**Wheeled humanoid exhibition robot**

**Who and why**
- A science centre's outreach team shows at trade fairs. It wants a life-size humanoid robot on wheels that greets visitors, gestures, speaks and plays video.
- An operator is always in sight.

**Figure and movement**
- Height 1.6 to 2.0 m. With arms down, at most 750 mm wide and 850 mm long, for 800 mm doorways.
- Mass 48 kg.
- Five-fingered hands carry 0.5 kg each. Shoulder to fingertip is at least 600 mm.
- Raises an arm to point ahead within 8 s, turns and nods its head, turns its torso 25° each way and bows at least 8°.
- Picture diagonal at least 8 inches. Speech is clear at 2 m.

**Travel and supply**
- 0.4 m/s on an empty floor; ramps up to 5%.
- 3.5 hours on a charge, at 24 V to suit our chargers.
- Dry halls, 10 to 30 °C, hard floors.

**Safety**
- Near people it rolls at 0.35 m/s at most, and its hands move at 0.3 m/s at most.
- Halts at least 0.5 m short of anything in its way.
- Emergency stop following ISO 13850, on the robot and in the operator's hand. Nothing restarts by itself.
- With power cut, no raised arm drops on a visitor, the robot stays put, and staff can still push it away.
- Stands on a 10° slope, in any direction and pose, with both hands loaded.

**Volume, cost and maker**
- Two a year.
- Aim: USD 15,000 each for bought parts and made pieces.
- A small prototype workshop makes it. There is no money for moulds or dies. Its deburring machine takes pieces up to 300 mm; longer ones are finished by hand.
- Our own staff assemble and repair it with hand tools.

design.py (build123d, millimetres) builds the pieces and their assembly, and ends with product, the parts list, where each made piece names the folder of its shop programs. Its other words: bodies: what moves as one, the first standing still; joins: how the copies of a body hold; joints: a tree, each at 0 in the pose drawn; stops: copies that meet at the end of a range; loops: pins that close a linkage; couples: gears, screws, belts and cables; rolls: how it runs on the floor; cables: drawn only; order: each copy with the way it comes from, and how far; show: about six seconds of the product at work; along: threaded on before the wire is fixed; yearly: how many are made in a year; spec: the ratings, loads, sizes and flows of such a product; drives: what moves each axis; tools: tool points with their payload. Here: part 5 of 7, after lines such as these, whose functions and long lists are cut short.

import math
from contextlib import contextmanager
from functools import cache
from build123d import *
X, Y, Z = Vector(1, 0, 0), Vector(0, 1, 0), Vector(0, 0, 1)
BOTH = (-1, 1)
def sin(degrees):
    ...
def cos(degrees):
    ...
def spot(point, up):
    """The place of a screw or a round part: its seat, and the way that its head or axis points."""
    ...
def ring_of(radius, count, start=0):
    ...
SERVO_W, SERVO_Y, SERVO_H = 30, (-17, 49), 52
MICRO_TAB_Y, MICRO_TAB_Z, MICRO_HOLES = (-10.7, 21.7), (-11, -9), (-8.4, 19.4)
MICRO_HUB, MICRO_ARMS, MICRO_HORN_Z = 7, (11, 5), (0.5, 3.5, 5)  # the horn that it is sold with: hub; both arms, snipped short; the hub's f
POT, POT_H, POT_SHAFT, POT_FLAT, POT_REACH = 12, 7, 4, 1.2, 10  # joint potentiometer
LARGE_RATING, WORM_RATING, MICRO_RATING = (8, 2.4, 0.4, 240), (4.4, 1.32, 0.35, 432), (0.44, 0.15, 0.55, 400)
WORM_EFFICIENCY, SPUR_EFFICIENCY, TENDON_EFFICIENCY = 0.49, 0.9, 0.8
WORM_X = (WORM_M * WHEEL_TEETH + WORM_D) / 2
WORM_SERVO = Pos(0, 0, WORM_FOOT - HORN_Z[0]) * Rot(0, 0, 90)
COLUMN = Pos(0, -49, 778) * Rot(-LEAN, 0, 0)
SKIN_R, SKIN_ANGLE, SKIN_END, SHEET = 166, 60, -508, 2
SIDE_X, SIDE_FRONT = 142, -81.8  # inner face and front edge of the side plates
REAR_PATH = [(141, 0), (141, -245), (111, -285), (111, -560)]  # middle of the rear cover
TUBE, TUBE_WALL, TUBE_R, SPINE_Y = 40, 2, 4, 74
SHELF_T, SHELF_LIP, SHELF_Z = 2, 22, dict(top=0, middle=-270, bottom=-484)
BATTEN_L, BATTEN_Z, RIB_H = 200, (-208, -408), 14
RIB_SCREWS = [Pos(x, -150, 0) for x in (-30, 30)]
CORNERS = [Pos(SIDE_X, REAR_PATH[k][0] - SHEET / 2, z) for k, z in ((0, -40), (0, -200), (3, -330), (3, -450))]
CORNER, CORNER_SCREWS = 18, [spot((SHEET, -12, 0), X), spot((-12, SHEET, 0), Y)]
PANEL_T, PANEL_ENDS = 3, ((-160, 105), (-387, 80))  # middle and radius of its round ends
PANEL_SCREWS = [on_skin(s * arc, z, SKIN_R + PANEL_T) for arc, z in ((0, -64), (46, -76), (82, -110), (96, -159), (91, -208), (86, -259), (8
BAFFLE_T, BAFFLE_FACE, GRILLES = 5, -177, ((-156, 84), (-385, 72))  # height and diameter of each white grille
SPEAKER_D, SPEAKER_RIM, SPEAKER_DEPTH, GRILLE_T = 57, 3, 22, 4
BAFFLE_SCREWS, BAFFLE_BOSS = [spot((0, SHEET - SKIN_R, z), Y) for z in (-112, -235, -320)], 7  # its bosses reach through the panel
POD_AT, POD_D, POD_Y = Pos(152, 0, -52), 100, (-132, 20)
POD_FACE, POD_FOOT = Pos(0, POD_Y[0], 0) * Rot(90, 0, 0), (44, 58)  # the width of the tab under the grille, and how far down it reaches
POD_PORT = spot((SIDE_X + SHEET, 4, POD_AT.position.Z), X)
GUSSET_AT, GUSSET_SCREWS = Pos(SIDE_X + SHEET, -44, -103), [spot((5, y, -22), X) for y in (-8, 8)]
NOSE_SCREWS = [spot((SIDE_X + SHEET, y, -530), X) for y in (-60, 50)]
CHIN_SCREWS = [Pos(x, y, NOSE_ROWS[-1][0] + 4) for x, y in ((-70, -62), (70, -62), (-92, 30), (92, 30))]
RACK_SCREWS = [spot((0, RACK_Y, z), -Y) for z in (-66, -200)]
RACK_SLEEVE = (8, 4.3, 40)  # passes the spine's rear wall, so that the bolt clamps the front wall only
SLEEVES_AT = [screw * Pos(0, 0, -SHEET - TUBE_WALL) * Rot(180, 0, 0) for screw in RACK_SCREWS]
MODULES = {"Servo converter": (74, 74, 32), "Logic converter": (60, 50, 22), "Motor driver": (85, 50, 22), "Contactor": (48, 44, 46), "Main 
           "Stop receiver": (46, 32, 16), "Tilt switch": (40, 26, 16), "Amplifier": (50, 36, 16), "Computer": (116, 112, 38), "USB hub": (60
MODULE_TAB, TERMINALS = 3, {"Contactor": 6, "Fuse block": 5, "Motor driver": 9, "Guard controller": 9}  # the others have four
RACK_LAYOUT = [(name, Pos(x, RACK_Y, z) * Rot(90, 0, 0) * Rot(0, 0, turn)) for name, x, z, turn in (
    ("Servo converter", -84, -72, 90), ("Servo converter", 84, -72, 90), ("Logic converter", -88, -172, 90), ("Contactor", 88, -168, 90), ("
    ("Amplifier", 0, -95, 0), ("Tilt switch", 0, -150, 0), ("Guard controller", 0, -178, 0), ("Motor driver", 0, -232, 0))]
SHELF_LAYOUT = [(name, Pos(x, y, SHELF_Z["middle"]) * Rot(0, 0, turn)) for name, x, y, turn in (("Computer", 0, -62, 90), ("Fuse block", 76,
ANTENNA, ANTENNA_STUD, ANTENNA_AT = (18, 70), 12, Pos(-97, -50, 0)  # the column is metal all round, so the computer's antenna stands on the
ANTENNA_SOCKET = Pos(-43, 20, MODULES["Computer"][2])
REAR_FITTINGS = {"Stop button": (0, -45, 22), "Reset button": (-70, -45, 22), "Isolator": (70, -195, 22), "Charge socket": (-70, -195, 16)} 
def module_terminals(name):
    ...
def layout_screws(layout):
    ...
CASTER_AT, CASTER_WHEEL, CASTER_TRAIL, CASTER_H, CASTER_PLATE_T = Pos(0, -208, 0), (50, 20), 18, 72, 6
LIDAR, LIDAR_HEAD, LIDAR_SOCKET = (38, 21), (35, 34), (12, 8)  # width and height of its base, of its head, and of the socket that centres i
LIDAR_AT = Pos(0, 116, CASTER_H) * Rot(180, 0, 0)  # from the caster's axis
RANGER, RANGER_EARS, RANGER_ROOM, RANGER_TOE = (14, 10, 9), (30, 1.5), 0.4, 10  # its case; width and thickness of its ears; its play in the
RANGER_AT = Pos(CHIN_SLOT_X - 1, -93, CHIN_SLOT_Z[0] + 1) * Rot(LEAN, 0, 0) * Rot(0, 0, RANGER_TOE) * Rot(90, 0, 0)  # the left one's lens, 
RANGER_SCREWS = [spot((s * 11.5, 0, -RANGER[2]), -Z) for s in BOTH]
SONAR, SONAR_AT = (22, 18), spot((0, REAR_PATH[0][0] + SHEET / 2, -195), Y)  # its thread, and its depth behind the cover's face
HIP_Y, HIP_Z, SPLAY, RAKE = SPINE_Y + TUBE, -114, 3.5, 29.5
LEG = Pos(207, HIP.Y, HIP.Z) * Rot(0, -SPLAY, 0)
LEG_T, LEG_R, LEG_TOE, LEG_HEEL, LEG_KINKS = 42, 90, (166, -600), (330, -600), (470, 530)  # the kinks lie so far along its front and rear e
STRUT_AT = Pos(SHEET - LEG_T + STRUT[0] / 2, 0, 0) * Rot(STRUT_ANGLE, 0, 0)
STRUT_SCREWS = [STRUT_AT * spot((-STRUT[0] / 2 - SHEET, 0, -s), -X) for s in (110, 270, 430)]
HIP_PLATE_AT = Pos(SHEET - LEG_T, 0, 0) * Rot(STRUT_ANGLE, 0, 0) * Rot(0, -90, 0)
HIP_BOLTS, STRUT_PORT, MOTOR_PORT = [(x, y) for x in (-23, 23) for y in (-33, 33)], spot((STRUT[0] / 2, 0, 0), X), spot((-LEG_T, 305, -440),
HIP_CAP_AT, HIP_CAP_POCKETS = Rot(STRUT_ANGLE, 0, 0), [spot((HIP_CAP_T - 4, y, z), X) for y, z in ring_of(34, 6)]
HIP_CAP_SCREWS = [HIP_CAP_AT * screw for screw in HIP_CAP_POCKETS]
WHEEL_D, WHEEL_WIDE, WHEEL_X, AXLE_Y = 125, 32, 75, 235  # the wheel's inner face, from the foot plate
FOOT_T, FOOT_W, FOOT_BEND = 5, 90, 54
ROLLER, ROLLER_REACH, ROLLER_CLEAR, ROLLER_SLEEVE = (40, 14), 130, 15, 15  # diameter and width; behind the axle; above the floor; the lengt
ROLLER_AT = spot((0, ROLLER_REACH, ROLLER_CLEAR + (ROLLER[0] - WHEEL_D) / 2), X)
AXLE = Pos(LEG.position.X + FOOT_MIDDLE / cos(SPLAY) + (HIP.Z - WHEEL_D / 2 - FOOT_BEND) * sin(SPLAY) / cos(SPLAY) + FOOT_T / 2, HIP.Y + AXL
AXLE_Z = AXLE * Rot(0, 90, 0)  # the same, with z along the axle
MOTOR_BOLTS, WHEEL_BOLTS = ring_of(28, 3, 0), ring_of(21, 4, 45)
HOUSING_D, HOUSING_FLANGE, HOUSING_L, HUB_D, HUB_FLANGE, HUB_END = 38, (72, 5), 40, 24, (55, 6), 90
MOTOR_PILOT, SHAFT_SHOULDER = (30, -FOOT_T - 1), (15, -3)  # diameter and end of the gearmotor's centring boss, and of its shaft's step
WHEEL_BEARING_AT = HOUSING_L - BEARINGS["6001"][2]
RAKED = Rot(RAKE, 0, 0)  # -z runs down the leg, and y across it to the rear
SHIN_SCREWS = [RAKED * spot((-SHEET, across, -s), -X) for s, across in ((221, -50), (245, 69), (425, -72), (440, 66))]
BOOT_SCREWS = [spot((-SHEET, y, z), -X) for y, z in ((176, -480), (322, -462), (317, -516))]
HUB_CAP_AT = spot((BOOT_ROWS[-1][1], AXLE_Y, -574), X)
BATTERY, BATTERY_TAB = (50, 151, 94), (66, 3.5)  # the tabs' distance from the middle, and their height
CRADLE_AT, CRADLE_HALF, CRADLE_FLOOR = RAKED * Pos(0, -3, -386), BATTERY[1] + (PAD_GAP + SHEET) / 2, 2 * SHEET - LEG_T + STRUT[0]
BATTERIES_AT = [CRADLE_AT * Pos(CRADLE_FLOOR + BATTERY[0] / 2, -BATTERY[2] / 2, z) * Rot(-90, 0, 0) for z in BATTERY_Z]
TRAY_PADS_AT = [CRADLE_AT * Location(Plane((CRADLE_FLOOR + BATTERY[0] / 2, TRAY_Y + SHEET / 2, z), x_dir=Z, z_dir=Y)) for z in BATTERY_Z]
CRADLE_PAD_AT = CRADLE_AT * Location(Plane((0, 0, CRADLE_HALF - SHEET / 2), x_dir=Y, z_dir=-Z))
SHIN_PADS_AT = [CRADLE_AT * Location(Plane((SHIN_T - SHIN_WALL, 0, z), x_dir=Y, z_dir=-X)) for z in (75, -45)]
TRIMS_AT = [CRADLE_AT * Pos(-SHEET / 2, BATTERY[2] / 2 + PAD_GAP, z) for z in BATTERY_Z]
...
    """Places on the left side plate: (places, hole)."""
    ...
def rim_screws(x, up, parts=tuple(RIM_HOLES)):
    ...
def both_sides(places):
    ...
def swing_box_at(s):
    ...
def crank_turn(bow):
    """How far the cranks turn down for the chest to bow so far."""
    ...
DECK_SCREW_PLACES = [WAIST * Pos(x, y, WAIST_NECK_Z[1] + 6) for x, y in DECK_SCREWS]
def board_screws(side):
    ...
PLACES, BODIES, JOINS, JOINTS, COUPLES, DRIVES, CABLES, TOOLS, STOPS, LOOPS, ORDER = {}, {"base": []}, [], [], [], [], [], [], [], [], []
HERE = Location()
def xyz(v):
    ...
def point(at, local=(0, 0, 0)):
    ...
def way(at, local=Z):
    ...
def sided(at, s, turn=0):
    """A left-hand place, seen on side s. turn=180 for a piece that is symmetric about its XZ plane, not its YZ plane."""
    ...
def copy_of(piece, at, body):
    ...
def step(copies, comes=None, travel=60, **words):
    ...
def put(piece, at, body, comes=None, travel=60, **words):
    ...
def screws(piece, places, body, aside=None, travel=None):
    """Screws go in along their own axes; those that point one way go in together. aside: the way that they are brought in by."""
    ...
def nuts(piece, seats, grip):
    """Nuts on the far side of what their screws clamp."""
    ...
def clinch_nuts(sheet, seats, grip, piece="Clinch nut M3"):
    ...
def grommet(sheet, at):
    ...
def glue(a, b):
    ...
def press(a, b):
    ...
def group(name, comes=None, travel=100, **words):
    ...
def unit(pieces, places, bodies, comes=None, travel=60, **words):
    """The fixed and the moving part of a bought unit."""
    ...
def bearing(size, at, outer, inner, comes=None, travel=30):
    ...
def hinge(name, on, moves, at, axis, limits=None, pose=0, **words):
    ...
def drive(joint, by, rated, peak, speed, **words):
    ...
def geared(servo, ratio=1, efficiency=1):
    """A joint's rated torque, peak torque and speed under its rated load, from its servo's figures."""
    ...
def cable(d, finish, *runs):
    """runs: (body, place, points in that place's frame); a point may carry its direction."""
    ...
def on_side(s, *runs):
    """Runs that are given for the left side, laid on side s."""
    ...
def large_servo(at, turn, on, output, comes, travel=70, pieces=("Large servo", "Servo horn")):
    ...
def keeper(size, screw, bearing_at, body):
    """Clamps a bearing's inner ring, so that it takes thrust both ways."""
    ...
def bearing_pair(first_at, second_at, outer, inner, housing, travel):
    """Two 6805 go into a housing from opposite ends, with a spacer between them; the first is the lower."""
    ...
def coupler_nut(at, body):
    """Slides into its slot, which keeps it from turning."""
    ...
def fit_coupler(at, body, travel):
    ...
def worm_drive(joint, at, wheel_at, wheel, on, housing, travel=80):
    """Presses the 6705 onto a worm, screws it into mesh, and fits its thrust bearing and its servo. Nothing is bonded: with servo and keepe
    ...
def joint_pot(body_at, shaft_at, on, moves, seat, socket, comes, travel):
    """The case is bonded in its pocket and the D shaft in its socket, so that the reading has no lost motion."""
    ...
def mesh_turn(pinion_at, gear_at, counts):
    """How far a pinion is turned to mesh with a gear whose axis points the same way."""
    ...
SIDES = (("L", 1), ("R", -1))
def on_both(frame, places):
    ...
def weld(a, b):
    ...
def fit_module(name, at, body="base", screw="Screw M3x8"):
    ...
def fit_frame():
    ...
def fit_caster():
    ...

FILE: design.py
def fit_waist():
    ring_at, down = WAIST * Pos(0, 0, SLEW_Z), -Z
    JOINS.extend([pin, "Waist plate-1", "press"] for pin in screws("Dowel 5x20", WAIST_DOWELS, "base", travel=25))
    unit(("Slewing ring outer", "Slewing ring inner"), (ring_at, ring_at), ("base", "waist"), Z, 30)
    screws("Bolt M4x16", [ring_at * Pos(x, y, SLEW_H) for x, y in SLEW_BOLTS], "base")
    wheel = put("Waist wheel", WAIST_DRIVE, "waist", down, 60)
    put("Waist neck", WAIST, "waist", Z, 30)
    screws("Screw 3.5x30", [WAIST * Pos(x, y, WAIST_NECK_Z[0] + 8) for x, y in NECK_SCREWS], "waist")
    bracket = put("Waist bracket", WAIST_DRIVE, "base", down, 70)
    screws("Washer M4", [WAIST_DRIVE * place for place in WAIST_BOLTS], "base", travel=10)
    screws("Bolt M4x55", [WAIST_DRIVE * place * Pos(0, 0, 0.8) for place in WAIST_BOLTS], "base")
    worm_drive("waist", WAIST_DRIVE, WAIST_DRIVE, wheel, "base", bracket)
    bridge = put("Waist bridge", WAIST_DRIVE, "base", down, 30)
    screws("Screw 2.9x9.5", [WAIST_DRIVE * place for place in WAIST_BRIDGE_SCREWS], "base")
    joint_pot(*[WAIST_DRIVE * WAIST_POT] * 2, "base", "waist", bridge, wheel, down, 40)
    hinge("waist", "base", "waist", ring_at.position, Z, (-WAIST_RANGE, WAIST_RANGE))


def fit_pelvis():
    """With its four screws out the cap lifts along the neck, and the back comes off as a hatch over the waist drive."""
    front = way(COLUMN, -Y)
    with group("pelvis front", front, 250):
        glue(pelvis := put("Pelvis front L", COLUMN, "base"), put("Pelvis front R", COLUMN, "base", -X, 30))
        glue(badge := put("Badge", Location(), "base", -Y, 30), pelvis)
        glue(put("Badge shield", Location(), "base", -Y, 30), badge)
    with group("pelvis back", -front, 150):
        glue(put("Pelvis back L", COLUMN, "base"), put("Pelvis back R", COLUMN, "base", -X, 30))
    screws("Screw 3.5x9.5", [COLUMN * place for place in PELVIS_SCREWS], "base", front * 300)
    with group("pelvis cap", Z, 130):
        glue(cap := put("Pelvis cap L", Location(), "base"), put("Pelvis cap R", Location(), "base", -X, 30))
        glue(put("Bib", Location(), "base", -Y, 30), cap)
        glue(put("Waist ring", Location(), "base", Z, 30), cap)
    screws("Screw 2.9x9.5", both_sides(CAP_LUGS.values()), "base")


def fit_electrics():
    front = way(COLUMN, -Y)
    for level in ("top", "bottom"):
        at = COLUMN * Pos(0, 0, SHELF_Z[level])
        put("Skin rib", at, "base", front, 60)
        screws("Screw 2.9x9.5", [at * place for place in RIB_SCREWS], "base")
    put("Antenna", at := COLUMN * ANTENNA_AT, "base", way(at), 20)
    put("Ring nut 12", at * Pos(0, 0, -SHELF_T - 4), "base", -way(at), 20)
    fit_waist()
    fit_pelvis()
    for port in BEAM_PORTS:
        grommet("Hip beam-1", COLUMN * Pos(0, HIP_Y, HIP_Z) * port)
    with group("rack", front, 240):
        clinch_nuts(put("Rack", COLUMN, "base"), [COLUMN * screw for screw in layout_screws(RACK_LAYOUT)], MODULE_TAB + SHEET)
        for name, at in RACK_LAYOUT:
            fit_module(name, COLUMN * at)
    screws("Bolt M4x50", bolts := [COLUMN * place for place in RACK_SCREWS], "base")
    step([copy_of("Spacer sleeve", COLUMN * place, "base") for place in SLEEVES_AT], -front, 50)
    nuts("Lock nut M4", bolts, SHEET + TUBE_WALL + RACK_SLEEVE[2])
    for name, at in SHELF_LAYOUT:
        fit_module(name, COLUMN * at)


def fit_speaker(at, grille, d):
    put("Speaker", at, "base", way(at), 40)
    put(grille, at, "base", way(at), 20)
    screws("Screw 2.2x9.5", [at * place for place in grille_screws(d)], "base")


def fit_skins():
    front, holes_in = way(COLUMN, -Y), side_screws()
    for s in BOTH:
        with group(f"side {s}", front, 260):
            plate = put("Side plate", COLUMN * Pos(s * (SIDE_X + SHEET / 2) - SHEET / 2, 0, 0), "base")
            for seats in (holes_in["pod"][0], holes_in["gusset"][0]):
                clinch_nuts(plate, [sided(COLUMN * place, s) for place in seats], seats[0].position.X - SIDE_X)
            grommet(plate, sided(COLUMN * POD_PORT, s))
    screws("Screw M3x6", on_both(COLUMN, holes_in["shelf"][0]), "base")
    for z in BATTEN_Z:
        for turn in (0, 180):
            put("Batten", COLUMN * Pos(0, 0, z) * Rot(0, turn, 0), "base", front, 120)
    screws("Screw 2.9x9.5", on_both(COLUMN, holes_in["batten"][0]), "base")
    for at in on_both(COLUMN, CORNERS):
        put("Corner block", at if at.position.X > 0 else at * Rot(0, 180, 0), "base", -front, 40)
    screws("Screw 2.9x9.5", on_both(COLUMN, holes_in["corner"][0]), "base")
    with group("nose", front, 300):
        glue(put("Nose L", COLUMN, "base"), put("Nose R", COLUMN, "base", -X, 30))
        with group("caster fairing", -way(COLUMN), 30):
            put("Caster fairing", COLUMN, "base")
            for at in on_both(COLUMN, [RANGER_AT]):
                put("Range sensor", at, "base", -way(at), 20)
                screws("Screw 2.2x6.5", [at * place for place in RANGER_SCREWS], "base")
        screws("Screw 2.9x13", [COLUMN * place for place in CHIN_SCREWS], "base")
    screws("Screw 2.9x9.5", on_both(COLUMN, NOSE_SCREWS), "base")
    with group("rear cover", -front, 100):
        put("Rear cover", COLUMN, "base")
        for name, (x, z, d) in REAR_FITTINGS.items():
            at = COLUMN * spot((x, REAR_PATH[0][0] + SHEET / 2, z), Y)
            put(name, at, "base", -front, 50)
            put(f"Ring nut {d}", at * Pos(0, 0, -SHEET - 4), "base", front, 50)
        put("Sonar", at := COLUMN * SONAR_AT, "base", -front, 30)
        put(f"Ring nut {SONAR[0]}", at * Pos(0, 0, -SHEET - 4), "base", front, 30)
    screws("Screw 2.9x9.5", on_both(COLUMN, [at * CORNER_SCREWS[1] for at in CORNERS]), "base")
    with group("front", front, 120):
        put("Front skin", COLUMN, "base")
        put("Front panel", COLUMN, "base", front, 40)
        screws("Screw M3x10", seats := [COLUMN * place for place in PANEL_SCREWS], "base")
        nuts("Lock nut M3", seats, PANEL_T + SHEET + 0.03)
        put("Baffle", COLUMN, "base", front, 40)
        screws("Screw 2.9x9.5", [COLUMN * place for place in BAFFLE_SCREWS], "base")
        for grille, (z, d) in zip(("Upper grille", "Lower grille"), GRILLES):
            fit_speaker(COLUMN * spot((0, BAFFLE_FACE, z), -Y), grille, d)
    screws("Screw 2.2x6.5", [COLUMN * place for place in skin_screws()], "base")
    for s in BOTH:
        at = COLUMN * Pos(s * POD_AT.position.X, 0, POD_AT.position.Z)
        with group(f"pod {s}", s * X, 80):
            put("Pod", at * Rot(0, 90 - 90 * s, 0), "base")
            fit_speaker(at * POD_FACE, "Pod grille", POD_D)
        put("Pod gusset", sided(COLUMN * GUSSET_AT, s, 180), "base", s * X, 60)
    screws("Screw M3x8", on_both(COLUMN, holes_in["pod"][0]), "base")
    screws("Screw M3x10", on_both(COLUMN, holes_in["gusset"][0]), "base")


def fit_wheel(side, s):
    """Returns the motor and the wheel."""
    body, axle = f"wheel {side}", sided(AXLE_Z, s, 180)
    motor = unit((f"Gearmotor {side}", f"Motor shaft {side}"), (axle, axle), ("base", body), -s * X, 120)
    put("Axle housing", axle, "base", s * X, 110)
    screws("Bolt M6x20", [axle * Pos(x, y, HOUSING_FLANGE[1]) for x, y in MOTOR_BOLTS], "base")
    put("Shaft sleeve", axle * Pos(0, 0, SHAFT_SHOULDER[1]), body, s * X, 100)
    bearing("6001", axle * Pos(0, 0, WHEEL_BEARING_AT), "base", body, s * X, 70)
    put("Key", axle, body, way(axle, X), 15)
    put("Wheel hub", axle, body, s * X, 60)
    put("End washer", axle * Pos(0, 0, HUB_END), body, s * X, 10)
    screws("Screw M5x12", [axle * Pos(0, 0, HUB_END + 1.5)], body)
    fit_leg_shell(side, s)
    tyre = put("Wheel", axle * Pos(0, 0, WHEEL_X), body, s * X, 50)
    screws("Bolt M5x16", [axle * Pos(x, y, WHEEL_X + 10) for x, y in WHEEL_BOLTS], body)
    return motor, tyre


def fit_roller(body, place, s):
    at = sided(place, s)
    put("Pin sleeve 15", at, "base", s * X, 20)
    put("Anti-tip roller", at * Pos(0, 0, ROLLER_SLEEVE / 2), body, s * X, 20)
    put("Washer M6", at * Pos(0, 0, ROLLER_SLEEVE), "base", s * X, 10)
    screws("Bolt M6x30", bolts := [at * Pos(0, 0, ROLLER_SLEEVE + PIN_WASHER[2])], "base")
    nuts("Lock nut M6", bolts, PIN_WASHER[2] + ROLLER_SLEEVE + FOOT_T)
    hinge(body, "base", body, at.position, X)


def on_leg(s, places):
    return [sided(LEG * place, s) for place in places]


def fit_leg_shell(side, s):
    out = way(sided(LEG, s), s * X)
    with group(f"leg shell {side}", out, 110):
        plate = put("Leg outer plate", sided(LEG * Pos(-SHEET / 2, 0, 0), s), "base")
        clinch_nuts(plate, on_leg(s, HIP_CAP_SCREWS), HIP_CAP_POCKETS[0].position.X + SHEET, "Clinch nut M5")
        clinch_nuts(plate, on_leg(s, layout_screws([("Main fuse", MAIN_FUSE_AT)])), MODULE_TAB + SHEET)
        grommet(plate, sided(LEG * BATTERY_PORT, s))
        for trim in on_leg(s, TRIMS_AT):
            glue(put("Edge trim", trim, "base", way(trim, -Y), 15), plate)
        rims = sided(LEG * Pos(-LEG_T / 2, 0, 0) * RAKED, s)
        for piece, place in (("Rim top", rims), ("Rim side", rims), ("Rim side", rims * Rot(0, 0, 180)), ("Rim toe", rims), ("Rim heel", rims)):
            put(piece, place, "base", -out, 30)
        screws("Screw 2.9x9.5", on_leg(s, rim_screws(0, X)), "base")
    screws("Screw 2.9x9.5", on_leg(s, rim_screws(-LEG_T, -X)), "base")


def fit_leg(side, s):
    at, wheel_body, axle = sided(LEG, s), f"wheel {side}", sided(AXLE_Z, s, 180)
    out = way(at, s * X)
    with group(f"leg {side}", out, 100):
        strut = put("Strut", sided(LEG * STRUT_AT, s, 180), "base")
        weld(put("Hip plate", sided(LEG * HIP_PLATE_AT, s, 180), "base", -out, 30), strut)
        weld(put(f"Foot plate {side}", sided(AXLE, s), "base", -out, 30), strut)
        weld(cradle := put("Battery cradle", sided(LEG * CRADLE_AT, s) * Rot(0, 90 - 90 * s, 0), "base", out, 30), strut)
        for pad in on_leg(s, [CRADLE_PAD_AT, *TRAY_PADS_AT]):
            glue(put("Battery pad", pad, "base", way(pad), 15), cradle)
        glue(put("Hip bush", sided(LEG * STRUT_AT * STRUT_PORT, s), "base", out, 45), strut)
        plate = put("Leg inner plate", sided(LEG * Pos(SHEET / 2 - LEG_T, 0, 0), s), "base", -out, 40)
        screws("Screw M3x6", on_leg(s, STRUT_SCREWS), "base")
        grommet(plate, sided(LEG * MOTOR_PORT, s))
        fit_roller(f"roller {side}", AXLE * ROLLER_AT, s)
        motor, tyre = fit_wheel(side, s)
    screws("Bolt M8x16", [sided(LEG * HIP_PLATE_AT * spot((x, y, 0), -Z), s) for x, y in HIP_BOLTS], "base", travel=LEG_T + 20)
    for place in on_leg(s, BATTERIES_AT):
        put("Battery", place, "base", out, 70)
    fit_module("Main fuse", sided(LEG * MAIN_FUSE_AT, s))
    with group(f"shin cover {side}", out, 50):
        cover = put(f"Shin cover {side}", at, "base")
        for pad in on_leg(s, SHIN_PADS_AT):
            glue(put("Battery pad", pad, "base", -out, 50), cover)
    glue(put(f"Boot {side}", at, "base", out, 90), put("Hub cap", sided(LEG * HUB_CAP_AT, s), "base", out, 20))
    screws("Screw 2.9x9.5", on_leg(s, SHIN_SCREWS + BOOT_SCREWS), "base", travel=LEG_T + 15)
    put("Hip cap", sided(LEG * HIP_CAP_AT, s, 180), "base", out, 30)
    screws("Screw M5x12", on_leg(s, HIP_CAP_SCREWS), "base")
    hinge(wheel_body, "base", wheel_body, axle.position, X)
    drive(wheel_body, motor, 5, 12, 450, brake=True)
    return tyre


def arm_frames(side):
    """Swing, lift, twist (at the elbow's height), elbow and wrist of an arm in its pose, as if it were the left one."""
    pose = ARM_POSE[side]
    swing = Pos(*SHOULDER) * Rot(-pose["swing"], 0, 0)
    lift = swing * Rot(0, -pose["lift"], 0)
    twist = lift * Pos(ARM_OUT, 0, -ELBOW_DROP) * Rot(0, 0, pose["twist"])
    elbow = twist * Rot(-pose["elbow"], 0, 0)
    return swing, lift, twist, elbow, elbow * Pos(0, 0, -FOREARM) * Rot(0, 0, pose["wrist"])


def liner_way(name, edge):
    """A liner's way through the left hand, from its seat in the guide to its seat in the knuckle."""
    start, knuckle = LINER_STARTS[name, edge], FINGERS[name]
    on_way = lambda z: (point(knuckle, (edge * (TENDON_R + 0.1), 0, z)), way(knuckle, -Z))
    y0, y1 = start.position.Y, on_way(KNUCKLE_BASE)[0].Y
    if name == "thumb":
        bend = [(9.5, -19.5, -14.5), (1, -21, -12.8), on_way(23)] if edge < 0 else [(12, -26.5, -14.5), (5.5, -23.5, -12.5), THUMB_TURN, on_way(KNUCKLE_BASE + TENON[2])]
    else:
        bend = [(10, 0.8 * y0 + 0.2 * y1, -52.5), (1, 0.3 * y0 + 0.7 * y1, -58.5)] if edge < 0 else []
        bend.append(on_way(-65.5 - knuckle.position.Z))
    return [(point(start, (0, 0, 1.5)), way(start)), (point(start, (0, 0, GUIDE_BAR)), way(start)), *bend, on_way(KNUCKLE_BASE)]


def pulley_turn(curls):
    """How far a pulley has wound its flexor in, with the finger's three joints so curled."""
    return math.degrees(sum(2 * (KNUCKLE_GAP * (1 - cos(curl / 2)) + TENDON_R * sin(curl / 2)) for curl in curls) / PULLEY_R)

def fit_finger(side, s, name, palm, servo):
    """The servo closes the finger by its flexor, and opens each joint against its stop by the extensor."""
    hand, wrist, on = f"hand {side}", arm_frames(side)[4], f"hand {side}"
    at, pulley_at = wrist * FINGERS[name], wrist * FINGER_SERVOS[list(FINGERS).index(name)]
    runs = {edge: [(hand, at, [((edge * TENDON_R, 0, KNUCKLE_GAP), -Z)])] for edge in BOTH}
    pieces, pose = (["Finger middle", "Finger middle", "Finger tip"], THUMB_POSE[side]) if name == "thumb" else (list(PHALANX), FINGER_POSE[side])
    with group(f"{name} {side}", -way(sided(at, s)), 30):
        fork_piece = knuckle = put("Knuckle", sided(at, s, 180), hand)
        for k, (piece, curl) in enumerate(zip(pieces, pose), 1):
            body, pin_at, length = f"{name} {side}{k}", sided(at, s, 180), PHALANX[piece]
            runs[1].append((on, at * Rot(0, curl / 2, 0), [((EXTENSOR_R + 0.1, 0, 0), -Z)]))
            at *= Rot(0, curl, 0)
            segment = put(piece, here := sided(at, s, 180), body, -way(here), 25)
            glue(put("Finger pin", pin_at * Rot(-90, 0, 0), on, way(pin_at, Y), 20), fork_piece)  # a drop of adhesive in one prong
            hinge(body, on, body, here.position, way(here, Y), (0, FINGER_CURL), curl)
            STOPS.append({"joint": body, "at": -curl, "between": [segment, fork_piece]})
            if k > 1:  # the three joints share the tendons' travel until the finger meets something
                COUPLES.append({"follows": body, "drive": f"{name} {side}1", "ratio": (FINGER_CURL - curl) / (FINGER_CURL - pose[0]), "cable": True})
            for edge in BOTH:
                runs[edge].append((body, at, [((edge * TENDON_R, 0, -KNUCKLE_GAP), -Z), ((edge * TENDON_R, 0, KNUCKLE_GAP - length if k < 3 else -14), -Z)]))
            on, fork_piece, at = body, segment, at * Pos(0, 0, -length)
    JOINS.append([knuckle, palm, "glue"])
    spool, leaves, wound, shut = f"{name} {side} pulley", LEAVES[name], pulley_turn(pose), pulley_turn([FINGER_CURL] * 3)
    ratio = (shut - wound) / (FINGER_CURL - pose[0])
    hinge(spool, hand, spool, sided(pulley_at, s).position, way(sided(pulley_at, s), -s * Z), (wound - pose[0] * ratio, shut), wound)
    COUPLES.append({"follows": spool, "drive": f"{name} {side}1", "ratio": ratio, "cable": True})
    drive(f"{name} {side}1", servo, *geared(MICRO_RATING, TENDON_R / PULLEY_R, TENDON_EFFICIENCY)[:2], geared(MICRO_RATING, shut / FINGER_CURL)[2])
    for edge, d, finish in ((-1, FLEXOR, "white fabric"), (1, EXTENSOR, "white plastic")):
        liner = hand, wrist, liner_way(name, edge)
        cable(d, finish, *on_side(s, (spool, pulley_at, [((-edge * leaves * PULLEY_R, 0, PULLEY_GROOVE), leaves * Y)]), liner, *runs[edge]))
        cable(LINER, "white plastic", *on_side(s, liner))


def fit_hand(side, s):
    hand, at = f"hand {side}", arm_frames(side)[4]
    back = way(sided(at, s), s * X)
    palm = put(f"Palm {side}", sided(at, s), hand)
    servos = [(name, sided(at * place, s), f"{name} {side} pulley") for name, place in zip(FINGERS, FINGER_SERVOS)]
    units = [unit(("Micro servo", "Micro spline"), (here, here), (hand, spool), back, 40) for _, here, spool in servos]
    screws("Screw 2.2x6.5", [here * Pos(0, y, MICRO_TAB_Z[1]) for _, here, _ in servos for y in MICRO_HOLES], hand)
    put(f"Tendon guide {side}", sided(at, s), hand, back, 20)
    for (name, here, spool), servo in zip(servos, units):
        with group(spool, back, 15):
            glue(put("Pulley", here, spool), put("Micro horn", here, spool, back, 10))
        screws("Screw M2x5", [here * Pos(0, 0, MICRO_HORN_Z[2])], spool)
        fit_finger(side, s, name, palm, servo)
    JOINS.append([put("Hand plug", sided(at * HAND_PLUG, s, 180), hand, back, 30), palm, "glue"])
    put(f"Hand cover {side}", sided(at, s), hand, back, 30)
    screws("Screw 2.2x9.5", [sided(at * place, s) for place in HAND_COVER_SCREWS], hand)
    TOOLS.append({"on": palm, "at": xyz(sided(at * Pos(-25, 0, -70), s).position), "payload_kg": 0.5})


def fit_forearm(side, s):
    fore, hand, pinion_body = f"forearm {side}", f"hand {side}", f"wrist {side} pinion"
    at, wrist = (sided(frame, s) for frame in arm_frames(side)[3:])
    shaft_at, servo_at = wrist * Pos(0, 0, FOREARM), at * WRIST_SERVO
    pinion_at = servo_at * Rot(0, 0, mesh_turn(servo_at, shaft_at * Rot(180, 0, 0), WRIST_TEETH))
    put("Forearm", at, fore)
    with group(f"wrist drive {side}", way(at, -X), 50):
        servo = unit(("Micro servo", "Micro spline"), (servo_at, pinion_at), (fore, pinion_body))
        put("Micro horn", pinion_at, pinion_body, way(servo_at), 10)
        pinion = put("Wrist pinion", pinion_at, pinion_body, way(servo_at), 15)
        screws("Screw M2x8", [pinion_at * WRIST_PINION_SCREW], pinion_body, travel=20)
        shaft = put("Wrist shaft", shaft_at, hand, way(servo_at), 20)
        for distance in WRIST_BEARINGS:
            bearing("6801", at * Pos(0, 0, -distance), fore, hand, way(servo_at), 225 - distance)
    put("Forearm cover", at, fore, way(at, -X), 40)
    screws("Screw 2.9x9.5", [at * place for place in FOREARM_SCREWS], fore)
    put("Wrist band", at * Pos(0, 0, -FOREARM_END), fore, way(at, -Z), 35)
    with group(hand, way(at, -Z), 40):
        fit_hand(side, s)
    screws("Screw 2.9x16", [sided(arm_frames(side)[4] * WRIST_SCREW, s)], hand)
    hinge(f"wrist {side}", fore, hand, wrist.position, way(at, s * Z), ARM_RANGE["wrist"], ARM_POSE[side]["wrist"])
    hinge(pinion_body, fore, pinion_body, servo_at.position, way(at, s * Z))
    COUPLES.append({"follows": pinion_body, "drive": f"wrist {side}", "ratio": -WRIST_TEETH[1] / WRIST_TEETH[0], "between": [pinion, shaft]})
    drive(f"wrist {side}", servo, *geared(MICRO_RATING, WRIST_TEETH[1] / WRIST_TEETH[0], SPUR_EFFICIENCY))


def fit_upper_arm(side, s):
    upper, fore, pinion_body = f"upper arm {side}", f"forearm {side}", f"elbow {side} pinion"
    _, _, at, elbow, _ = arm_frames(side)
    out = way(sided(at, s), s * X)
    gear_at = elbow * Pos(-FORK_X[1], 0, 0) * Rot(0, -90, 0)
    turn = mesh_turn(at * ELBOW_SERVO, gear_at, ELBOW_TEETH)
    frame = put(f"Upper arm {side}", sided(at, s), upper)
    coupler_nut(sided(at * TWIST_COUPLER, s), upper)
    servo = large_servo(sided(at * ELBOW_SERVO, s), s * turn, upper, pinion_body, out)
    pinion_at = sided(at * ELBOW_SERVO * Rot(0, 0, turn), s, 180)
    pinion = put("Elbow pinion", pinion_at, pinion_body, -out, 20)
    screws("Screw M3x10", [pinion_at * Pos(0, 0, -ELBOW_GEAR_X[0] - FORK_X[1])], pinion_body)
    for edge in BOTH:
        put("Elbow spacer", sided(at * spot((0, 0, 0), edge * X), s), fore, edge * out, 30)
        glue(bearing("6801", sided(at * spot((edge * EAR_SEAT, 0, 0), edge * X), s), upper, fore, edge * out)[0], frame)
    put(f"Upper arm cover {side}", sided(at, s), upper, out, 70)
    screws("Screw 2.9x9.5", [sided(at * place, s) for place in UPPER_COVER_SCREWS], upper)
    with group(fore, way(sided(elbow, s), -Z), 60):
        fit_forearm(side, s)
    put("Elbow axle", sided(gear_at * Pos(0, 0, -2 * FORK_X[1] - CAP_SOCKET), s, 180), fore, out, 80)
    gear = put("Elbow gear", sided(gear_at, s, 180), fore, -out, 25)
    cap_at = gear_at * Pos(0, 0, -2 * FORK_X[1]) * Rot(180, 0, 0)
    put("Elbow cap", sided(cap_at, s, 180), fore, out, 25)
    screws("Screw M4x10", [sided(gear_at * Pos(0, 0, GEAR_HUB[1]), s), sided(cap_at * Pos(0, 0, 9), s)], fore)
    pivot = way(sided(at, s), -X)
    hinge(f"elbow {side}", upper, fore, sided(at, s).position, pivot, ARM_RANGE["elbow"], ARM_POSE[side]["elbow"])
    hinge(pinion_body, upper, pinion_body, pinion_at.position, pivot)
    COUPLES.append({"follows": pinion_body, "drive": f"elbow {side}", "ratio": -ELBOW_TEETH[1] / ELBOW_TEETH[0], "between": [pinion, gear]})
    drive(f"elbow {side}", servo, *geared(LARGE_RATING, ELBOW_TEETH[1] / ELBOW_TEETH[0], SPUR_EFFICIENCY))


def fit_lid(name, at, output):
    with group(name, way(at, Y), 40):
        lid = put("Swing lid", at, "chest")
        press(bearing("6805", at * spot((0, BEARING_FAR, 0), -Y), "chest", output, way(at, -Y))[0], lid)


def fit_swing_box(side, s):
    """The worm box with the shoulder hub in it; returns the hub."""
    joint, shoulder = f"swing {side}", f"shoulder {side}"
    at, hub_at = sided(Pos(*SHOULDER) * BOX_AT, s, 180), sided(arm_frames(side)[0], s, 180)
    out, inner, outer = s * X, at * Rot(0, 0, 90 - 90 * s), at * Rot(0, 0, 90 + 90 * s)
    box = put("Swing box", at, "chest")
    wheel = put("Swing wheel", hub_at * BOX_AT, shoulder, -out, 70)
    fit_lid(f"swing lid {side} outer", outer * Rot(0, (1 - s) * SWING_MIDDLE, 0), shoulder)
    fit_lid(f"swing lid {side} inner", inner, shoulder)
    screws("Screw 2.9x19", [outer * place for place in LID_SCREWS] + [inner * LID_SCREWS[k] for k in (0, 3)], "chest")
    hub = put("Shoulder hub", hub_at, shoulder, out, 50)
    screws("Screw 3.5x25", [hub_at * BOX_AT * place for place in WHEEL_SCREWS], shoulder)
    bridge = put("Pot bridge", inner, "chest", -out, 20)
    screws("Screw 2.9x25", [inner * LID_SCREWS[k] * Pos(0, 0, POT_BRIDGE + 3) for k in (1, 2)], "chest")
    pot_at = spot((0, BOX_HALF + LID_T + 1.5, 0), -Y)
    joint_pot(inner * pot_at, hub_at * BOX_AT * pot_at, "chest", shoulder, bridge, wheel, -out, 25)
    worm_drive(joint, at, hub_at * BOX_AT, wheel, "chest", box)
    hinge(joint, "chest", shoulder, hub_at.position, -X, ARM_RANGE["swing"], ARM_POSE[side]["swing"])
    return hub


def fit_arm(side, s, hub):
    shoulder, head_body, upper = f"shoulder {side}", f"arm head {side}", f"upper arm {side}"
    hub_at, at, twist = (sided(frame, s, 180) for frame in arm_frames(side)[:3])
    head = put("Arm head", at, head_body, way(at, X), 90)
    rear = 90 - 90 * s  # the potentiometer sits in the rear trunnion
    joint_pot(*[frame * Rot(rear + 90, 0, 0) * Pos(0, 0, -LIFT_POT) for frame in (at, hub_at)], head_body, shoulder, head, hub, way(at, s * Y), 45)
    for turn in (0, 180):
        cheek_at = hub_at * Rot(turn, 0, 0)
        with group(f"cheek {side} {turn}", way(cheek_at, Y), 25):
            cheek = put("Shoulder cheek", cheek_at, shoulder)
            press(bearing("6805", cheek_at * spot((0, CHEEK_Y[0], 0), Y), shoulder, head_body, way(cheek_at, -Y))[0], cheek)
        screws("Screw 2.9x19", [cheek_at * place for place in CHEEK_SCREWS], shoulder)
        put("Shoulder cap", cheek_at, shoulder, way(cheek_at, Y), 20)
        screws("Screw 2.9x9.5", [cheek_at * place for place in CAP_SCREWS], shoulder)
    worm_drive(f"lift {side}", at, hub_at, hub, head_body, head, 170)
    hinge(f"lift {side}", shoulder, head_body, at.position, way(at, -Y), ARM_RANGE["lift"], ARM_POSE[side]["lift"])
    with group(f"arm {side}", way(at, -Z), 60):
        collar = put("Twist collar", at, head_body)
        bearing_pair(*[at * Pos(ARM_OUT, 0, z) for z in reversed(TWIST_BEARINGS)], head_body, upper, collar, 90)
        with group(upper, way(at, -Z), 40):
            fit_upper_arm(side, s)
        fit_coupler(twist * TWIST_COUPLER, upper, 90)
        servo = large_servo(at * TWIST_SERVO, 90 - s * ARM_POSE[side]["twist"], head_body, upper, way(at), 80)
    screws("Screw 2.9x9.5", [at * place for place in COLLAR_SCREWS], head_body)
    hinge(f"twist {side}", head_body, upper, twist.position, way(at, s * Z), ARM_RANGE["twist"], ARM_POSE[side]["twist"])
    drive(f"twist {side}", servo, *geared(LARGE_RATING))


def fit_head():
    put("Head arm", Location(), "head", X, 30)
    screws("Screw M3x10", [NOD_SERVO * Pos(0, 0, 13)], "head")
    with group("head frame", -X, 30):
        frame = put("Head frame", Location(), "head")
        glue(bearing("688", NOD_BEARING, "head", "neck", X, 20)[0], frame)
    screws("Screw 2.9x13", HEAD_ARM_SCREWS, "head")
    keeper("688", "Screw 3.5x13", NOD_BEARING, "neck")
    for x, z in EYES:
        glue(put("Camera", spot((x, HEAD_RING[0], z), -Y), "head", Y, 40), frame)
    put("Mask", Location(), "head", -Y, 60)
    screws("Screw 2.9x13", MASK_SCREWS, "head")
    put("Skull", Location(), "head", Y, 120)
    screws("Screw 2.9x13", SKULL_SCREWS, "head")


def fit_neck():
    with group("neck", Z, 80):
        deck = put("Neck deck", Location(), "chest")
        bearing_pair(*[NECK * Pos(0, 0, z) for z in NECK_BEARINGS], "chest", "neck", deck, 50)
        put("Neck yoke", Location(), "neck", Z, 40)
        coupler_nut(NECK_COUPLER, "neck")
        fit_coupler(NECK_COUPLER, "neck", 40)
        turn_servo = large_servo(NECK_SERVO, 0, "chest", "neck", -Z, 40)
        nod_servo = unit(("Large servo", "Servo horn"), (NOD_SERVO, NOD_SERVO), ("neck", "head"), X, 70)
        screws("Screw 2.9x13", [NOD_SERVO * place for place in NOD_SERVO_SCREWS], "neck")
    screws("Screw 3.5x16", [swing_box_at(s) * place for s in BOTH for place in BOX_TOP_SCREWS], "chest")
    hinge("neck turn", "chest", "neck", NECK.position + Z * YOKE_Z[0], Z, (-NECK_RANGE, NECK_RANGE))
    hinge("neck nod", "neck", "head", NOD.position, X, (-NOD_RANGE, NOD_RANGE))
    drive("neck turn", turn_servo, *geared(LARGE_RATING))
    drive("neck nod", nod_servo, *geared(LARGE_RATING))


def collar_at(x):
    """A collar on the cross shaft, with its screw upward."""
    return Location(Plane((x, *STAY_HUB), x_dir=Y, z_dir=X))


def crank_pin(crank, s, body):
    """The bolt clamps the sleeve between two washers, steel on steel; the nylon takes no preload."""
    end, washer = spot((s * PIN_END, *STAY_PIN), s * X), PIN_WASHER[2]
    behind = end * Pos(0, 0, -CRANK_SLEEVE) * Rot(180, 0, 0)
    glue(put("Pin sleeve 28", end * Pos(0, 0, -CRANK_SLEEVE), body, s * X, 35), crank)
    put("Washer M6", behind, body, -s * X, 10)
    screws("Screw M6x40", [behind * Pos(0, 0, washer)], body)
    put("Washer M6", end, body, s * X, 15)
    screws("Lock nut M6", [end * Pos(0, 0, washer)], body, travel=15)


def fit_bow():
    """The deck, the chest's frame on its trunnions, and the drive between them."""
    here, crank, collars = Location(), "bow crank", []
    crank_at = lambda s: Pos(s * CHEST_SIDE_X[1], *STAY_HUB) * Rot(0, 90 - 90 * s, 0)
    deck = put("Waist deck", here, "waist", Z, 30)
    screws("Screw 3.5x25", DECK_SCREW_PLACES, "waist")
    glue(put("Link rod", Pos(0, *STAY_FOOT), "waist", X, 2 * PIN_END), deck)
    for side, s in SIDES:
        with group(f"bow bracket {side}", s * X, 20):
            bracket = put("Bow bracket", at := sided(BRACKET_AT, s, 180), "chest")
            glue(bearing("6805", at * spot((BRACKET_X[0], 0, 0), X), "chest", "waist", -s * X)[0], bracket)
    joint_pot(*[BRACKET_AT * BOW_POT] * 2, "chest", "waist", "Bow bracket-1", deck, X, 25)
    with group("chest frame", Z, 40):
        put("Chest floor", here, "chest")
        fit_module("USB hub", HUB_AT, "chest", "Screw 2.9x9.5")
        for side, s in SIDES:
            wall = put(f"Chest side {side}", here, "chest", Z, 30)
            glue(bearing("6805", spot((s * CHEST_SIDE_X[1], *STAY_HUB), -s * X), "chest", crank, s * X)[0], wall)
        screws("Screw 3.5x19", both_sides(SIDE_FOOT_SCREWS), "chest")
    screws("Screw 3.5x19", both_sides([BRACKET_AT * screw for screw in BRACKET_SCREWS]), "chest")
    with group("bow box", Z, 110):
        box = put("Swing box", BOW_BOX, "chest")
        wheel = put("Bow wheel", BOW_BOX, crank, X, 80)
        for turn in (0, 180):
            fit_lid(f"bow lid {turn}", lid_at := BOW_BOX * Rot(0, 0, turn), crank)
            screws("Screw 2.9x19", [lid_at * place for place in LID_SCREWS], "chest")
        worm_drive(crank, BOW_BOX, BOW_BOX, wheel, "chest", box)
        for s in BOTH:
            collars.append(at := collar_at(s * (BOW_JOURNAL - 1 - COLLAR[1] / 2)))
            JOINS.append([put("Shaft collar", at, crank, s * X, 20), wheel, "clamp"])
    for s in BOTH:
        flange = put("Crank flange", crank_at(s), crank, s * X, 50)
        collars.append(at := collar_at(s * (CHEST_SIDE_X[1] - CRANK_JOURNAL + 1 + COLLAR[1] / 2)))
        JOINS.append([put("Shaft collar", at, crank, path=[xyz(-s * (COLLAR[1] + 4) * X), xyz(Z * 200)]), flange, "clamp"])
    put("Bow shaft", Pos(0, *STAY_HUB), crank, X, 240)
    screws("Bolt M6x16", [at * COLLAR_SCREW for at in collars], crank)  # drawn tight with both cranks level
    for side, s in SIDES:
        at, link, end = crank_at(s), f"stay link {side}", spot((s * PIN_END, *STAY_FOOT), s * X)
        with group(link, s * X, 30):
            hub = put("Stay hub", at, crank)
            put("Stay link", Pos(s * sum(STAY_X) / 2, 0, 0), link, s * X, 30)
            crank_pin(hub, s, crank)
        screws("Screw 4.2x16", [at * place for place in STAY_HUB_SCREWS], crank)
        screws("Bolt M5x16", [at * STAY_CENTRE], crank)
        put("Washer M6", end, "waist", s * X, 10)
        screws("Screw M6x10", [end * Pos(0, 0, PIN_WASHER[2])], "waist")
        hinge(link, crank, link, (s * sum(STAY_X) / 2, *STAY_PIN), X)
        LOOPS.append({"between": [link, "waist"], "at": [s * sum(STAY_X) / 2, *STAY_FOOT], "axis": xyz(X)})
    screws("Screw 3.5x13", [BOW_BOX * place for place in BOX_FOOT_SCREWS], "chest")  # last, when the shaft has lined the box up
    hinge("bow", "waist", "chest", BRACKET_AT.position, X)
    hinge(crank, "chest", crank, BOW_BOX.position, -X, [round(crank_turn(bow)) for bow in BOW_RANGE])


def fit_chest():
    here = Location()
    fit_bow()
    put("Chest shelf", here, "chest", Z, 30)
    screws("Screw 3.5x16", both_sides(SIDE_HEAD_SCREWS), "chest")
    with group("back plate", Y, 50):
        put("Back plate", here, "chest")
        for side, at in BOARDS_AT.items():
            put("Servo board", at, "chest", -Y, 30)
            screws("Screw 2.9x9.5", board_screws(side), "chest")
    screws("Screw 2.9x13", both_sides(BACK_SCREWS), "chest")
    hubs = {}
    for side, s in SIDES:
        with group(f"swing box {side}", Z, 110):
            hubs[side] = fit_swing_box(side, s)
        screws("Screw 3.5x13", [swing_box_at(s) * place for place in BOX_FOOT_SCREWS], "chest")
    fit_neck()
    with group("chest cover", -Y, 170):
        cover = put("Chest cover", here, "chest")
        put("Screen", SCREEN_AT, "chest", -way(SCREEN_AT), 60)
        screws("Screw 2.9x9.5", [SCREEN_AT * place for place in SCREEN_SCREWS], "chest")
        for side, s in SIDES:
            glue(put(f"Chest wing {side}", here, "chest", s * X, 30), cover)
        for piece in ("Chest band L", "Chest band R", "Belly arch"):
            glue(put(piece, here, "chest", Vector(0, -1, 0.3), 40), cover)
    screws("Screw 2.9x13", both_sides(COVER_SCREWS), "chest")
    put("Belly plate", here, "chest", -Y, 30)
    screws("Screw 2.9x13", BELLY_SCREWS, "chest")
    put("Back cover", here, "chest", Y, 110)
    screws("Screw 2.9x16", both_sides(BACK_COVER_SCREWS), "chest")
    return hubs


fit_frame()
fit_caster()
fit_electrics()
fit_skins()
TYRES = {side: fit_leg(side, s) for side, s in SIDES}
HUBS = fit_chest()
for side, s in SIDES:
    fit_arm(side, s, HUBS[side])
fit_head()


# ============================================================ WIRING
RED, DARK, GREY = "#c0281e plastic", "black rubber", "grey plastic"
ENCODER_CABLE, HEAVY, POWER, SIGNAL = 5, 4, 3.5, 3  # diameters: six cores for encoder and brake; 4 mm2; 2.5 mm2; 1.5 mm2, sheathed pairs and USB
HAND_LEAD, SERVO_LEAD, MICRO_LEAD, POT_CORE = 3.2, 2.5, 1.2, 1  # three cores of 0.5 mm2; of 0.35 mm2; three flat cores inside the palm; one core of a twisted three
HIP_LANES = ring_of(3.8, 5)  # encoder, motor, two for the batteries, motor
WAIST_LANES = [(u, v) for v in (12, -12) for u in (-9, -3, 3, 9)] + [(-14.5, 7.5)]
RACKED = {f"{name} {'RL'[at.position.X > 0]}" if name == "Servo converter" else name: (name, COLUMN * at) for name, at in RACK_LAYOUT + SHELF_LAYOUT}
RACKED["USB hub"] = "USB hub", HUB_AT


def beside(runs, shift):
    """The same runs, a little to one side."""
    moved = lambda p: (shift - Vector(p[1]) * shift.dot(Vector(p[1])) + p[0], p[1]) if len(p) == 2 else tuple(shift + p)
    return [(body, at, [moved(p) for p in points]) for body, at, points in runs]


def pot_leads(s, *runs):
    """Both ends of a potentiometer's track, and its wiper."""
    for finish, (u, v) in zip((RED, DARK, GREY), ring_of(0.6, 3)):
        cable(POT_CORE, finish, *on_side(s, *beside(runs, Vector(u, v, v))))


def terminal(unit, k, leaving=True, body="base"):
    """The run that starts or ends on a unit's terminal."""
    name, at = RACKED[unit]
    (x, y), height = module_terminals(name)[k], MODULES[name][2]
    points = [((x, y, height - 6), Z if leaving else -Z), (x, y, height + 9)]
    return body, at, points if leaving else points[::-1]


def column(*points):
    return "base", COLUMN, points


def leg(*points):
    """Points as (out from the leg's outer face, across it to the rear, minus the way down it)."""
    return "base", LEG * RAKED, points


def backward(*runs):
    return [(body, at, [(p[0], -Vector(p[1])) if len(p) == 2 else p for p in points[::-1]]) for body, at, points in runs[::-1]]


def tab(battery, end):
    """The run that leaves a battery's upper (1) or lower (-1) tab."""
    y, z = -end * BATTERY_TAB[0], BATTERY[2] + BATTERY_TAB[1]
    return "base", LEG * BATTERIES_AT[battery], [((0, y, z), Z)]


def through_hip(lane):
    """Runs from inside the leg into the hip beam, in one of its lanes."""
    u, v = HIP_LANES[lane]
    return leg((-11, 2 * u, -60), (-7, u, v - 20), ((-18, u, v), -X), ((-54, u, v), -X)), column((BEAM_HALF - 30, HIP_Y + u, HIP_Z + v))


def out_of_beam(lane):
    (u, v), x = HIP_LANES[lane], BEAM_PORTS[1].position.X
    return column((x + 20, HIP_Y + u, HIP_Z + v), (x + v, HIP_Y + u, HIP_Z + 13), (x + v, HIP_Y + u, HIP_Z + 26), (x + 2 * v, HIP_Y - 22, HIP_Z + 44), (x + 2 * v, 76 + 2 * u, HIP_Z + 10))


def from_block(k, lane):
    """Runs from the fuse block through the rack's window."""
    x, z = 73 + 7 * (lane % 5), -227 - 6 * (lane // 5)
    return terminal("Fuse block", k), column((x, 72, z), (x, 44, z))


def fitting(name, k, leaving=True):
    """The run at the back of a switch or socket in the rear cover."""
    x, z, _ = REAR_FITTINGS[name]
    y = REAR_PATH[0][0] + SHEET / 2 - 36
    points = [((x + 4 * k, y, z), -Y if leaving else Y), (x + 9 * k, y - 7, z)]
    return column(*(points if leaving else points[::-1]))


def header(side, name):
    """The run that leaves a servo board's header."""
    x, y = (HEADERS | POT_HEADERS)[name]
    return "chest", BOARDS_AT[side], [((x, y, BOARD_T), Z), (x, y, 26)]


def through_waist(lane, up=True):
    """Runs between the column's top shelf and the waist deck, in one of the lanes beside the waist wheel's spoke."""
    u, v = WAIST_LANES[lane]
    runs = [column((8 * lane - 28, -12, 0)), ("base", WAIST_DRIVE, [(u, -70, 1.4 * v), (1.8 * u, -44, 1.9 * v), (u, -22, 1.1 * v)]), ("waist", WAIST_DRIVE, [(u, 8, v), (u, 60, v), (u, 142, v)])]
    return runs if up else [(body, at, points[::-1]) for body, at, points in runs[::-1]]

def through_floor(x, y=0):
    """Rises through the chest's floor, beside the bow's axis, and passes in front of the worm box."""
    return "chest", HERE, [(x, y - 35, FLOOR_Z[0] - 4), (x, y - 34, FLOOR_Z[1] + 26)]


def over_box(x, z=0):
    return "chest", HERE, [(x, -12, 1292 + z), (x, 50, 1304 + z)]


def wire_batteries():
    """Each leg's pair is joined through its fuse; its ends climb to the hip, and the two pairs are joined inside the beam."""
    fuse = lambda x: ("base", LEG * MAIN_FUSE_AT, [((x, 5.5, 16), Z)])
    upper = tab(0, 1), leg((9, 60, -238), (12, 52, -225), (14, 32, -217), (9, 12, -210.5), (-5, 12, -210.5), (-11, 8, -196)), *through_hip(2)
    lower = tab(1, -1), leg((14, 62, -516), (24, 54, -490), (26, 53, -440), (28, 53, -290), (26, 51, -240), (22, 36, -214), (10, 12, -205.5), (-5, 12, -205.5), (-11, 15, -190)), *through_hip(3)
    for s in BOTH:
        cable(HEAVY, RED, *on_side(s, tab(0, -1), leg((12, 62, -368), (25, 66, -352), (29, 68, -333)), *backward(fuse(14))))
        cable(HEAVY, RED, *on_side(s, tab(1, 1), leg((12, 64, -392), (27, 61, -366), (30, 60, -330), (30, 64, -304)), *backward(fuse(-14))))
    cable(HEAVY, DARK, *on_side(-1, *upper), *backward(*lower))
    cable(HEAVY, RED, *upper, out_of_beam(2), column((60, 82, -170)), fitting("Isolator", -1, False))
    cable(HEAVY, DARK, *on_side(-1, *lower, out_of_beam(3)), column((-36, 84, -150), (-24, 104, -164), (30, 108, -172), (100, 88, -176)), terminal("Fuse block", 4, False))


def wire_supply():
    cable(HEAVY, RED, fitting("Isolator", 1), column((80, 86, -208)), terminal("Fuse block", 0, False))
    cable(HEAVY, RED, fitting("Isolator", -1), column((44, 96, -212), (24, 104, -222), (-30, 104, -222)), terminal("Charge fuse", 3, False))
    cable(SIGNAL, RED, fitting("Charge socket", -1), column((-88, 86, -212)), terminal("Charge fuse", 0, False))
    cable(SIGNAL, DARK, fitting("Charge socket", 1), column((-44, 98, -210), (-24, 110, -216), (90, 112, -218)), terminal("Fuse block", 4, False))
    cable(HEAVY, RED, *from_block(1, 0), column((66, 0, -206)), terminal("Contactor", 0, False))
    for unit, lane in (("Motor driver", 0), ("Servo converter L", 1), ("Servo converter R", 2)):
        x, z = (-8, -190) if lane == 0 else (60 - 130 * (lane - 1), -120)
        cable(POWER, RED, terminal("Contactor", 5), column((x + 30, -26 - 5 * lane, z)), terminal(unit, 0, False))
        cable(POWER, DARK, *from_block(4, 1 + lane), column((54, 8 - 4 * lane, -204), (x * 0.7, -8 - 5 * lane, z - 8)), terminal(unit, 1, False))
    for finish, source, k in ((RED, 2, 0), (DARK, 4, 1)):
        cable(SIGNAL, finish, *from_block(source, 4 + k), column((52, 14, -208), (-40, 4 - 5 * k, -180)), terminal("Logic converter", k, False))


def wire_stop():
    """The coil's feed runs through the guard's relay, the tilt switch, the radio relay and the stop button, and then through the reset button or, once pulled in, the contactor's own auxiliary contact."""
    aux_in, aux_out, coil, coil_return = 1, 2, 3, 4
    cable(SIGNAL, GREY, *from_block(3, 6), column((50, 18, -200), (35, 14, -178)), terminal("Guard controller", 8, False))
    cable(SIGNAL, GREY, terminal("Guard controller", 6), column((3, 16, -156)), terminal("Tilt switch", 0, False))
    cable(SIGNAL, DARK, *from_block(4, 9), column((84, 22, -222), (50, 4, -192), (28, 8, -176)), terminal("Guard controller", 7, False))
    cable(SIGNAL, DARK, *from_block(4, 7), column((56, 24, -214), (44, 14, -190), (12, 14, -160)), terminal("Tilt switch", 1, False))
    cable(SIGNAL, GREY, terminal("Tilt switch", 3), column((4, 12, -122), (-20, 2, -70)), terminal("Stop receiver", 0, False))
    cable(SIGNAL, DARK, terminal("Tilt switch", 1), column((-8, 10, -122), (-12, -2, -70)), terminal("Stop receiver", 1, False))
    cable(SIGNAL, GREY, terminal("Stop receiver", 3), column((-8, 18, -12), (-28, 52, -10), (-34, 78, -24), (-28, 94, -38)), fitting("Stop button", -1, False))
    cable(SIGNAL, GREY, fitting("Stop button", 1), column((28, 94, -38), (35, 78, -24), (30, 52, -10), (36, 6, -24), (48, -14, -130)), terminal("Contactor", aux_in, False))
    cable(SIGNAL, GREY, fitting("Stop button", 1), column((22, 100, -58), (6, 104, -76), (-30, 100, -72), (-52, 92, -56)), fitting("Reset button", 1, False))
    cable(SIGNAL, GREY, fitting("Reset button", -1), column((-70, 80, -26), (-40, 52, -10), (-30, 8, -20), (20, -8, -60), (42, -20, -134)), terminal("Contactor", aux_out, False))
    cable(SIGNAL, GREY, terminal("Contactor", aux_out), column((85, -16, -168)), terminal("Contactor", coil, False))
    cable(SIGNAL, DARK, *from_block(4, 8), column((80, 6, -226), (92, -14, -190)), terminal("Contactor", coil_return, False))


def wire_guard():
    """The wheels' commands pass through the guard. Each sensor has one lead of four cores; those from below climb through the shelves' windows."""
    cable(SIGNAL, GREY, terminal("Computer", 1), column((-30, -30, -200), (0, 4, -178)), terminal("Guard controller", 5, False))
    cable(SIGNAL, GREY, terminal("Guard controller", 4), column((-3, 12, -180), (-12, 9, -201)), terminal("Motor driver", 2, False))
    lidar = ("base", CASTER_AT * LIDAR_AT, [((0, 0, -LIDAR_SOCKET[1]), -Z), (0, 0, -26)]), column((-10, 104, -630), (-27, 92, -590), (-30, 50, -530), (-40, 16, -484))
    rangers = [(("base", at, [((0, 0, -RANGER[2]), -Z), (0, 0, -34)]), column((s * 12, -22, -616), (s * 6 - 20, -8, -550), (s * 4 - 44, 0, -484))) for s, at in zip(BOTH, on_both(COLUMN, [RANGER_AT]))]
    for k, runs in enumerate((*rangers, lidar), 1):
        cable(SIGNAL, DARK, *runs, column((4 * k - 88, -16, -330), (4 * k - 92, -20, -270), (5 * k - 72, -16, -216), (7 * k - 36, 8, -180)), terminal("Guard controller", k, False))
    cable(SIGNAL, DARK, ("base", COLUMN * SONAR_AT, [((0, 0, -SONAR[1]), -Z)]), column((-10, 108, -195), (-30, 98, -197), (-56, 78, -214), (-74, 64, -231), (-74, 44, -231), (-56, 18, -200), (-36, 15, -177)), terminal("Guard controller", 0, False))


def wire_column():
    cable(SIGNAL, DARK, terminal("Logic converter", 2), column((-86, -24, -186)), terminal("Computer", 0, False))
    cable(SIGNAL, DARK, terminal("Logic converter", 3), column((-56, -18, -112)), terminal("Amplifier", 0, False))
    cable(SIGNAL, GREY, terminal("Computer", 2), column((-30, -40, -130)), terminal("Amplifier", 1, False))
    socket = "base", RACKED["Computer"][1] * ANTENNA_SOCKET, [((0, 0, 8), Z), (0, 2, 30)]
    cable(SIGNAL, DARK, socket, column((-66, -88, -150)), ("base", COLUMN * ANTENNA_AT, [(2, -2, -50), ((0, 0, -12), Z)]))
    magnet = BAFFLE_FACE + SPEAKER_DEPTH
    cable(SIGNAL, DARK, terminal("Amplifier", 2), column((4, -70, -130), ((0, magnet, GRILLES[0][0]), -Y)))
    cable(SIGNAL, DARK, terminal("Amplifier", 2), column((60, -50, -170), (80, -80, -268), (60, -128, -298), (12, -140, -350), (3, -142, -376), ((0, magnet, GRILLES[1][0]), -Y)))
    x, _, z = POD_AT.position
    for s in BOTH:
        cable(SIGNAL, DARK, terminal("Amplifier", 3), *on_side(s, column((70, -6, z - 6), (SIDE_X - 10, 4, z), (SIDE_X + 8, 4, z), (x + 12, -22, z), (x + 8, -80, z), ((x, POD_Y[0] + SPEAKER_DEPTH, z), -Y))))
        for k, (d, finish, lane, end) in enumerate(((SIGNAL, RED, 1, (-53, s * 104, -45)), (ENCODER_CABLE, DARK, 0, (-46, s * 153, -45)), (SIGNAL, DARK, 4, (-53, s * 112, -45)))):
            (u, v), aside = HIP_LANES[lane], 4.2 * (k - 1)
            cable(d, finish, terminal("Motor driver", 3 + k + 3 * (s > 0)),
                  *on_side(s, column((70, 12 - aside, -238), (106 + aside, 40, -236), (106 + aside, 62, -232), (100 + aside, 70, -180)),
                           *backward(leg((-28, 44 - aside, -500), (-30, 43 - aside, -450), (-30, 38 - aside, -170), (-29, 36 - aside, -120), (-14, 20 - aside, -84)), *through_hip(lane), out_of_beam(lane)), ("base", LEG * MOTOR_PORT, [(0, aside, -9), (0, aside, 8)])),
                  ("base", sided(AXLE_Z, s, 180), [(-112, s * 84, -34 - aside), (-84, end[1] - s * 10, -45), (end, X)]))


def wire_waist():
    for side, s in SIDES:
        for k, finish in enumerate((RED, DARK)):
            x, y = BOARD_INLET[0] + (k - 0.5) * INLET_PITCH, BOARD_INLET[1]
            cable(POWER, finish, terminal(f"Servo converter {side}", 2 + k), *through_waist(k + 2 * (s > 0)), through_floor(s * 10 + 5 * k - 2.5), ("chest", HERE, [(s * 48 + x, -8, 1258), (s * 48 + x, 50, 1272)]),
                  ("chest", BOARDS_AT[side], [(x, y - 28, 18), (x, y - 10, 7), ((x, y, BOARD_T), Vector(0, 1, -1))]))
    under_floor = lambda lane: ("chest", HERE, [(-24, 5 * lane - 30, 1162), (-50, 10 * lane, 1158), (-74, 14 * lane - 2, 1150)])
    cable(SIGNAL, DARK, terminal("Logic converter", 3), *through_waist(5), under_floor(5), terminal("USB hub", 0, False, "chest"))
    cable(SIGNAL, GREY, terminal("Computer", 3), *through_waist(4), under_floor(4), terminal("USB hub", 1, False, "chest"))
    cable(SIGNAL, DARK, terminal("Logic converter", 2), *through_waist(8), through_floor(0, -8), ("chest", SCREEN_AT, [(6, -104, -40), (16, -80, -32), ((20, -70, -SCREEN[2]), Z)]))
    down = lambda x, y, z: backward(through_floor(x, y), over_box(x, z))
    servo = WAIST_DRIVE * Pos(WORM_X, 0, 0) * WORM_SERVO
    cable(SERVO_LEAD, DARK, header("L", "turn"), *down(22, -4, 0), through_waist(6, False)[0], ("base", WAIST_DRIVE, [(3, -26, -13), (6, -46, -40)]), ("base", servo, [(-34, 20, -44), ((-SERVO_W / 2, 20, -44), X)]))
    pot_leads(1, header("L", "turn pot"), *down(18, -4, 4), through_waist(7, False)[0], ("base", WAIST_DRIVE, [(11, -20, -14), (10, -34, -10), (0, -32, 0)]), ("base", WAIST_DRIVE * WAIST_POT, [((0, 0, -POT_H), Z)]))
    servo = BOW_BOX * Pos(WORM_X, 0, 0) * WORM_SERVO
    cable(SERVO_LEAD, DARK, header("L", "tilt"), *down(26, 2, -4), ("chest", HERE, [(28, -14, 1170)]), ("chest", servo, [(-30, 40, -40), ((-SERVO_W / 2, 20, -44), X)]))
    pot_leads(1, header("L", "tilt pot"), *down(30, 0, 4), ("chest", HERE, [(36, -14, 1178), (54, 8, 1178), (80, 4, 1172), (86, -18, 1164)]), ("chest", BRACKET_AT * BOW_POT, [((0, 0, -POT_H), Z)]))
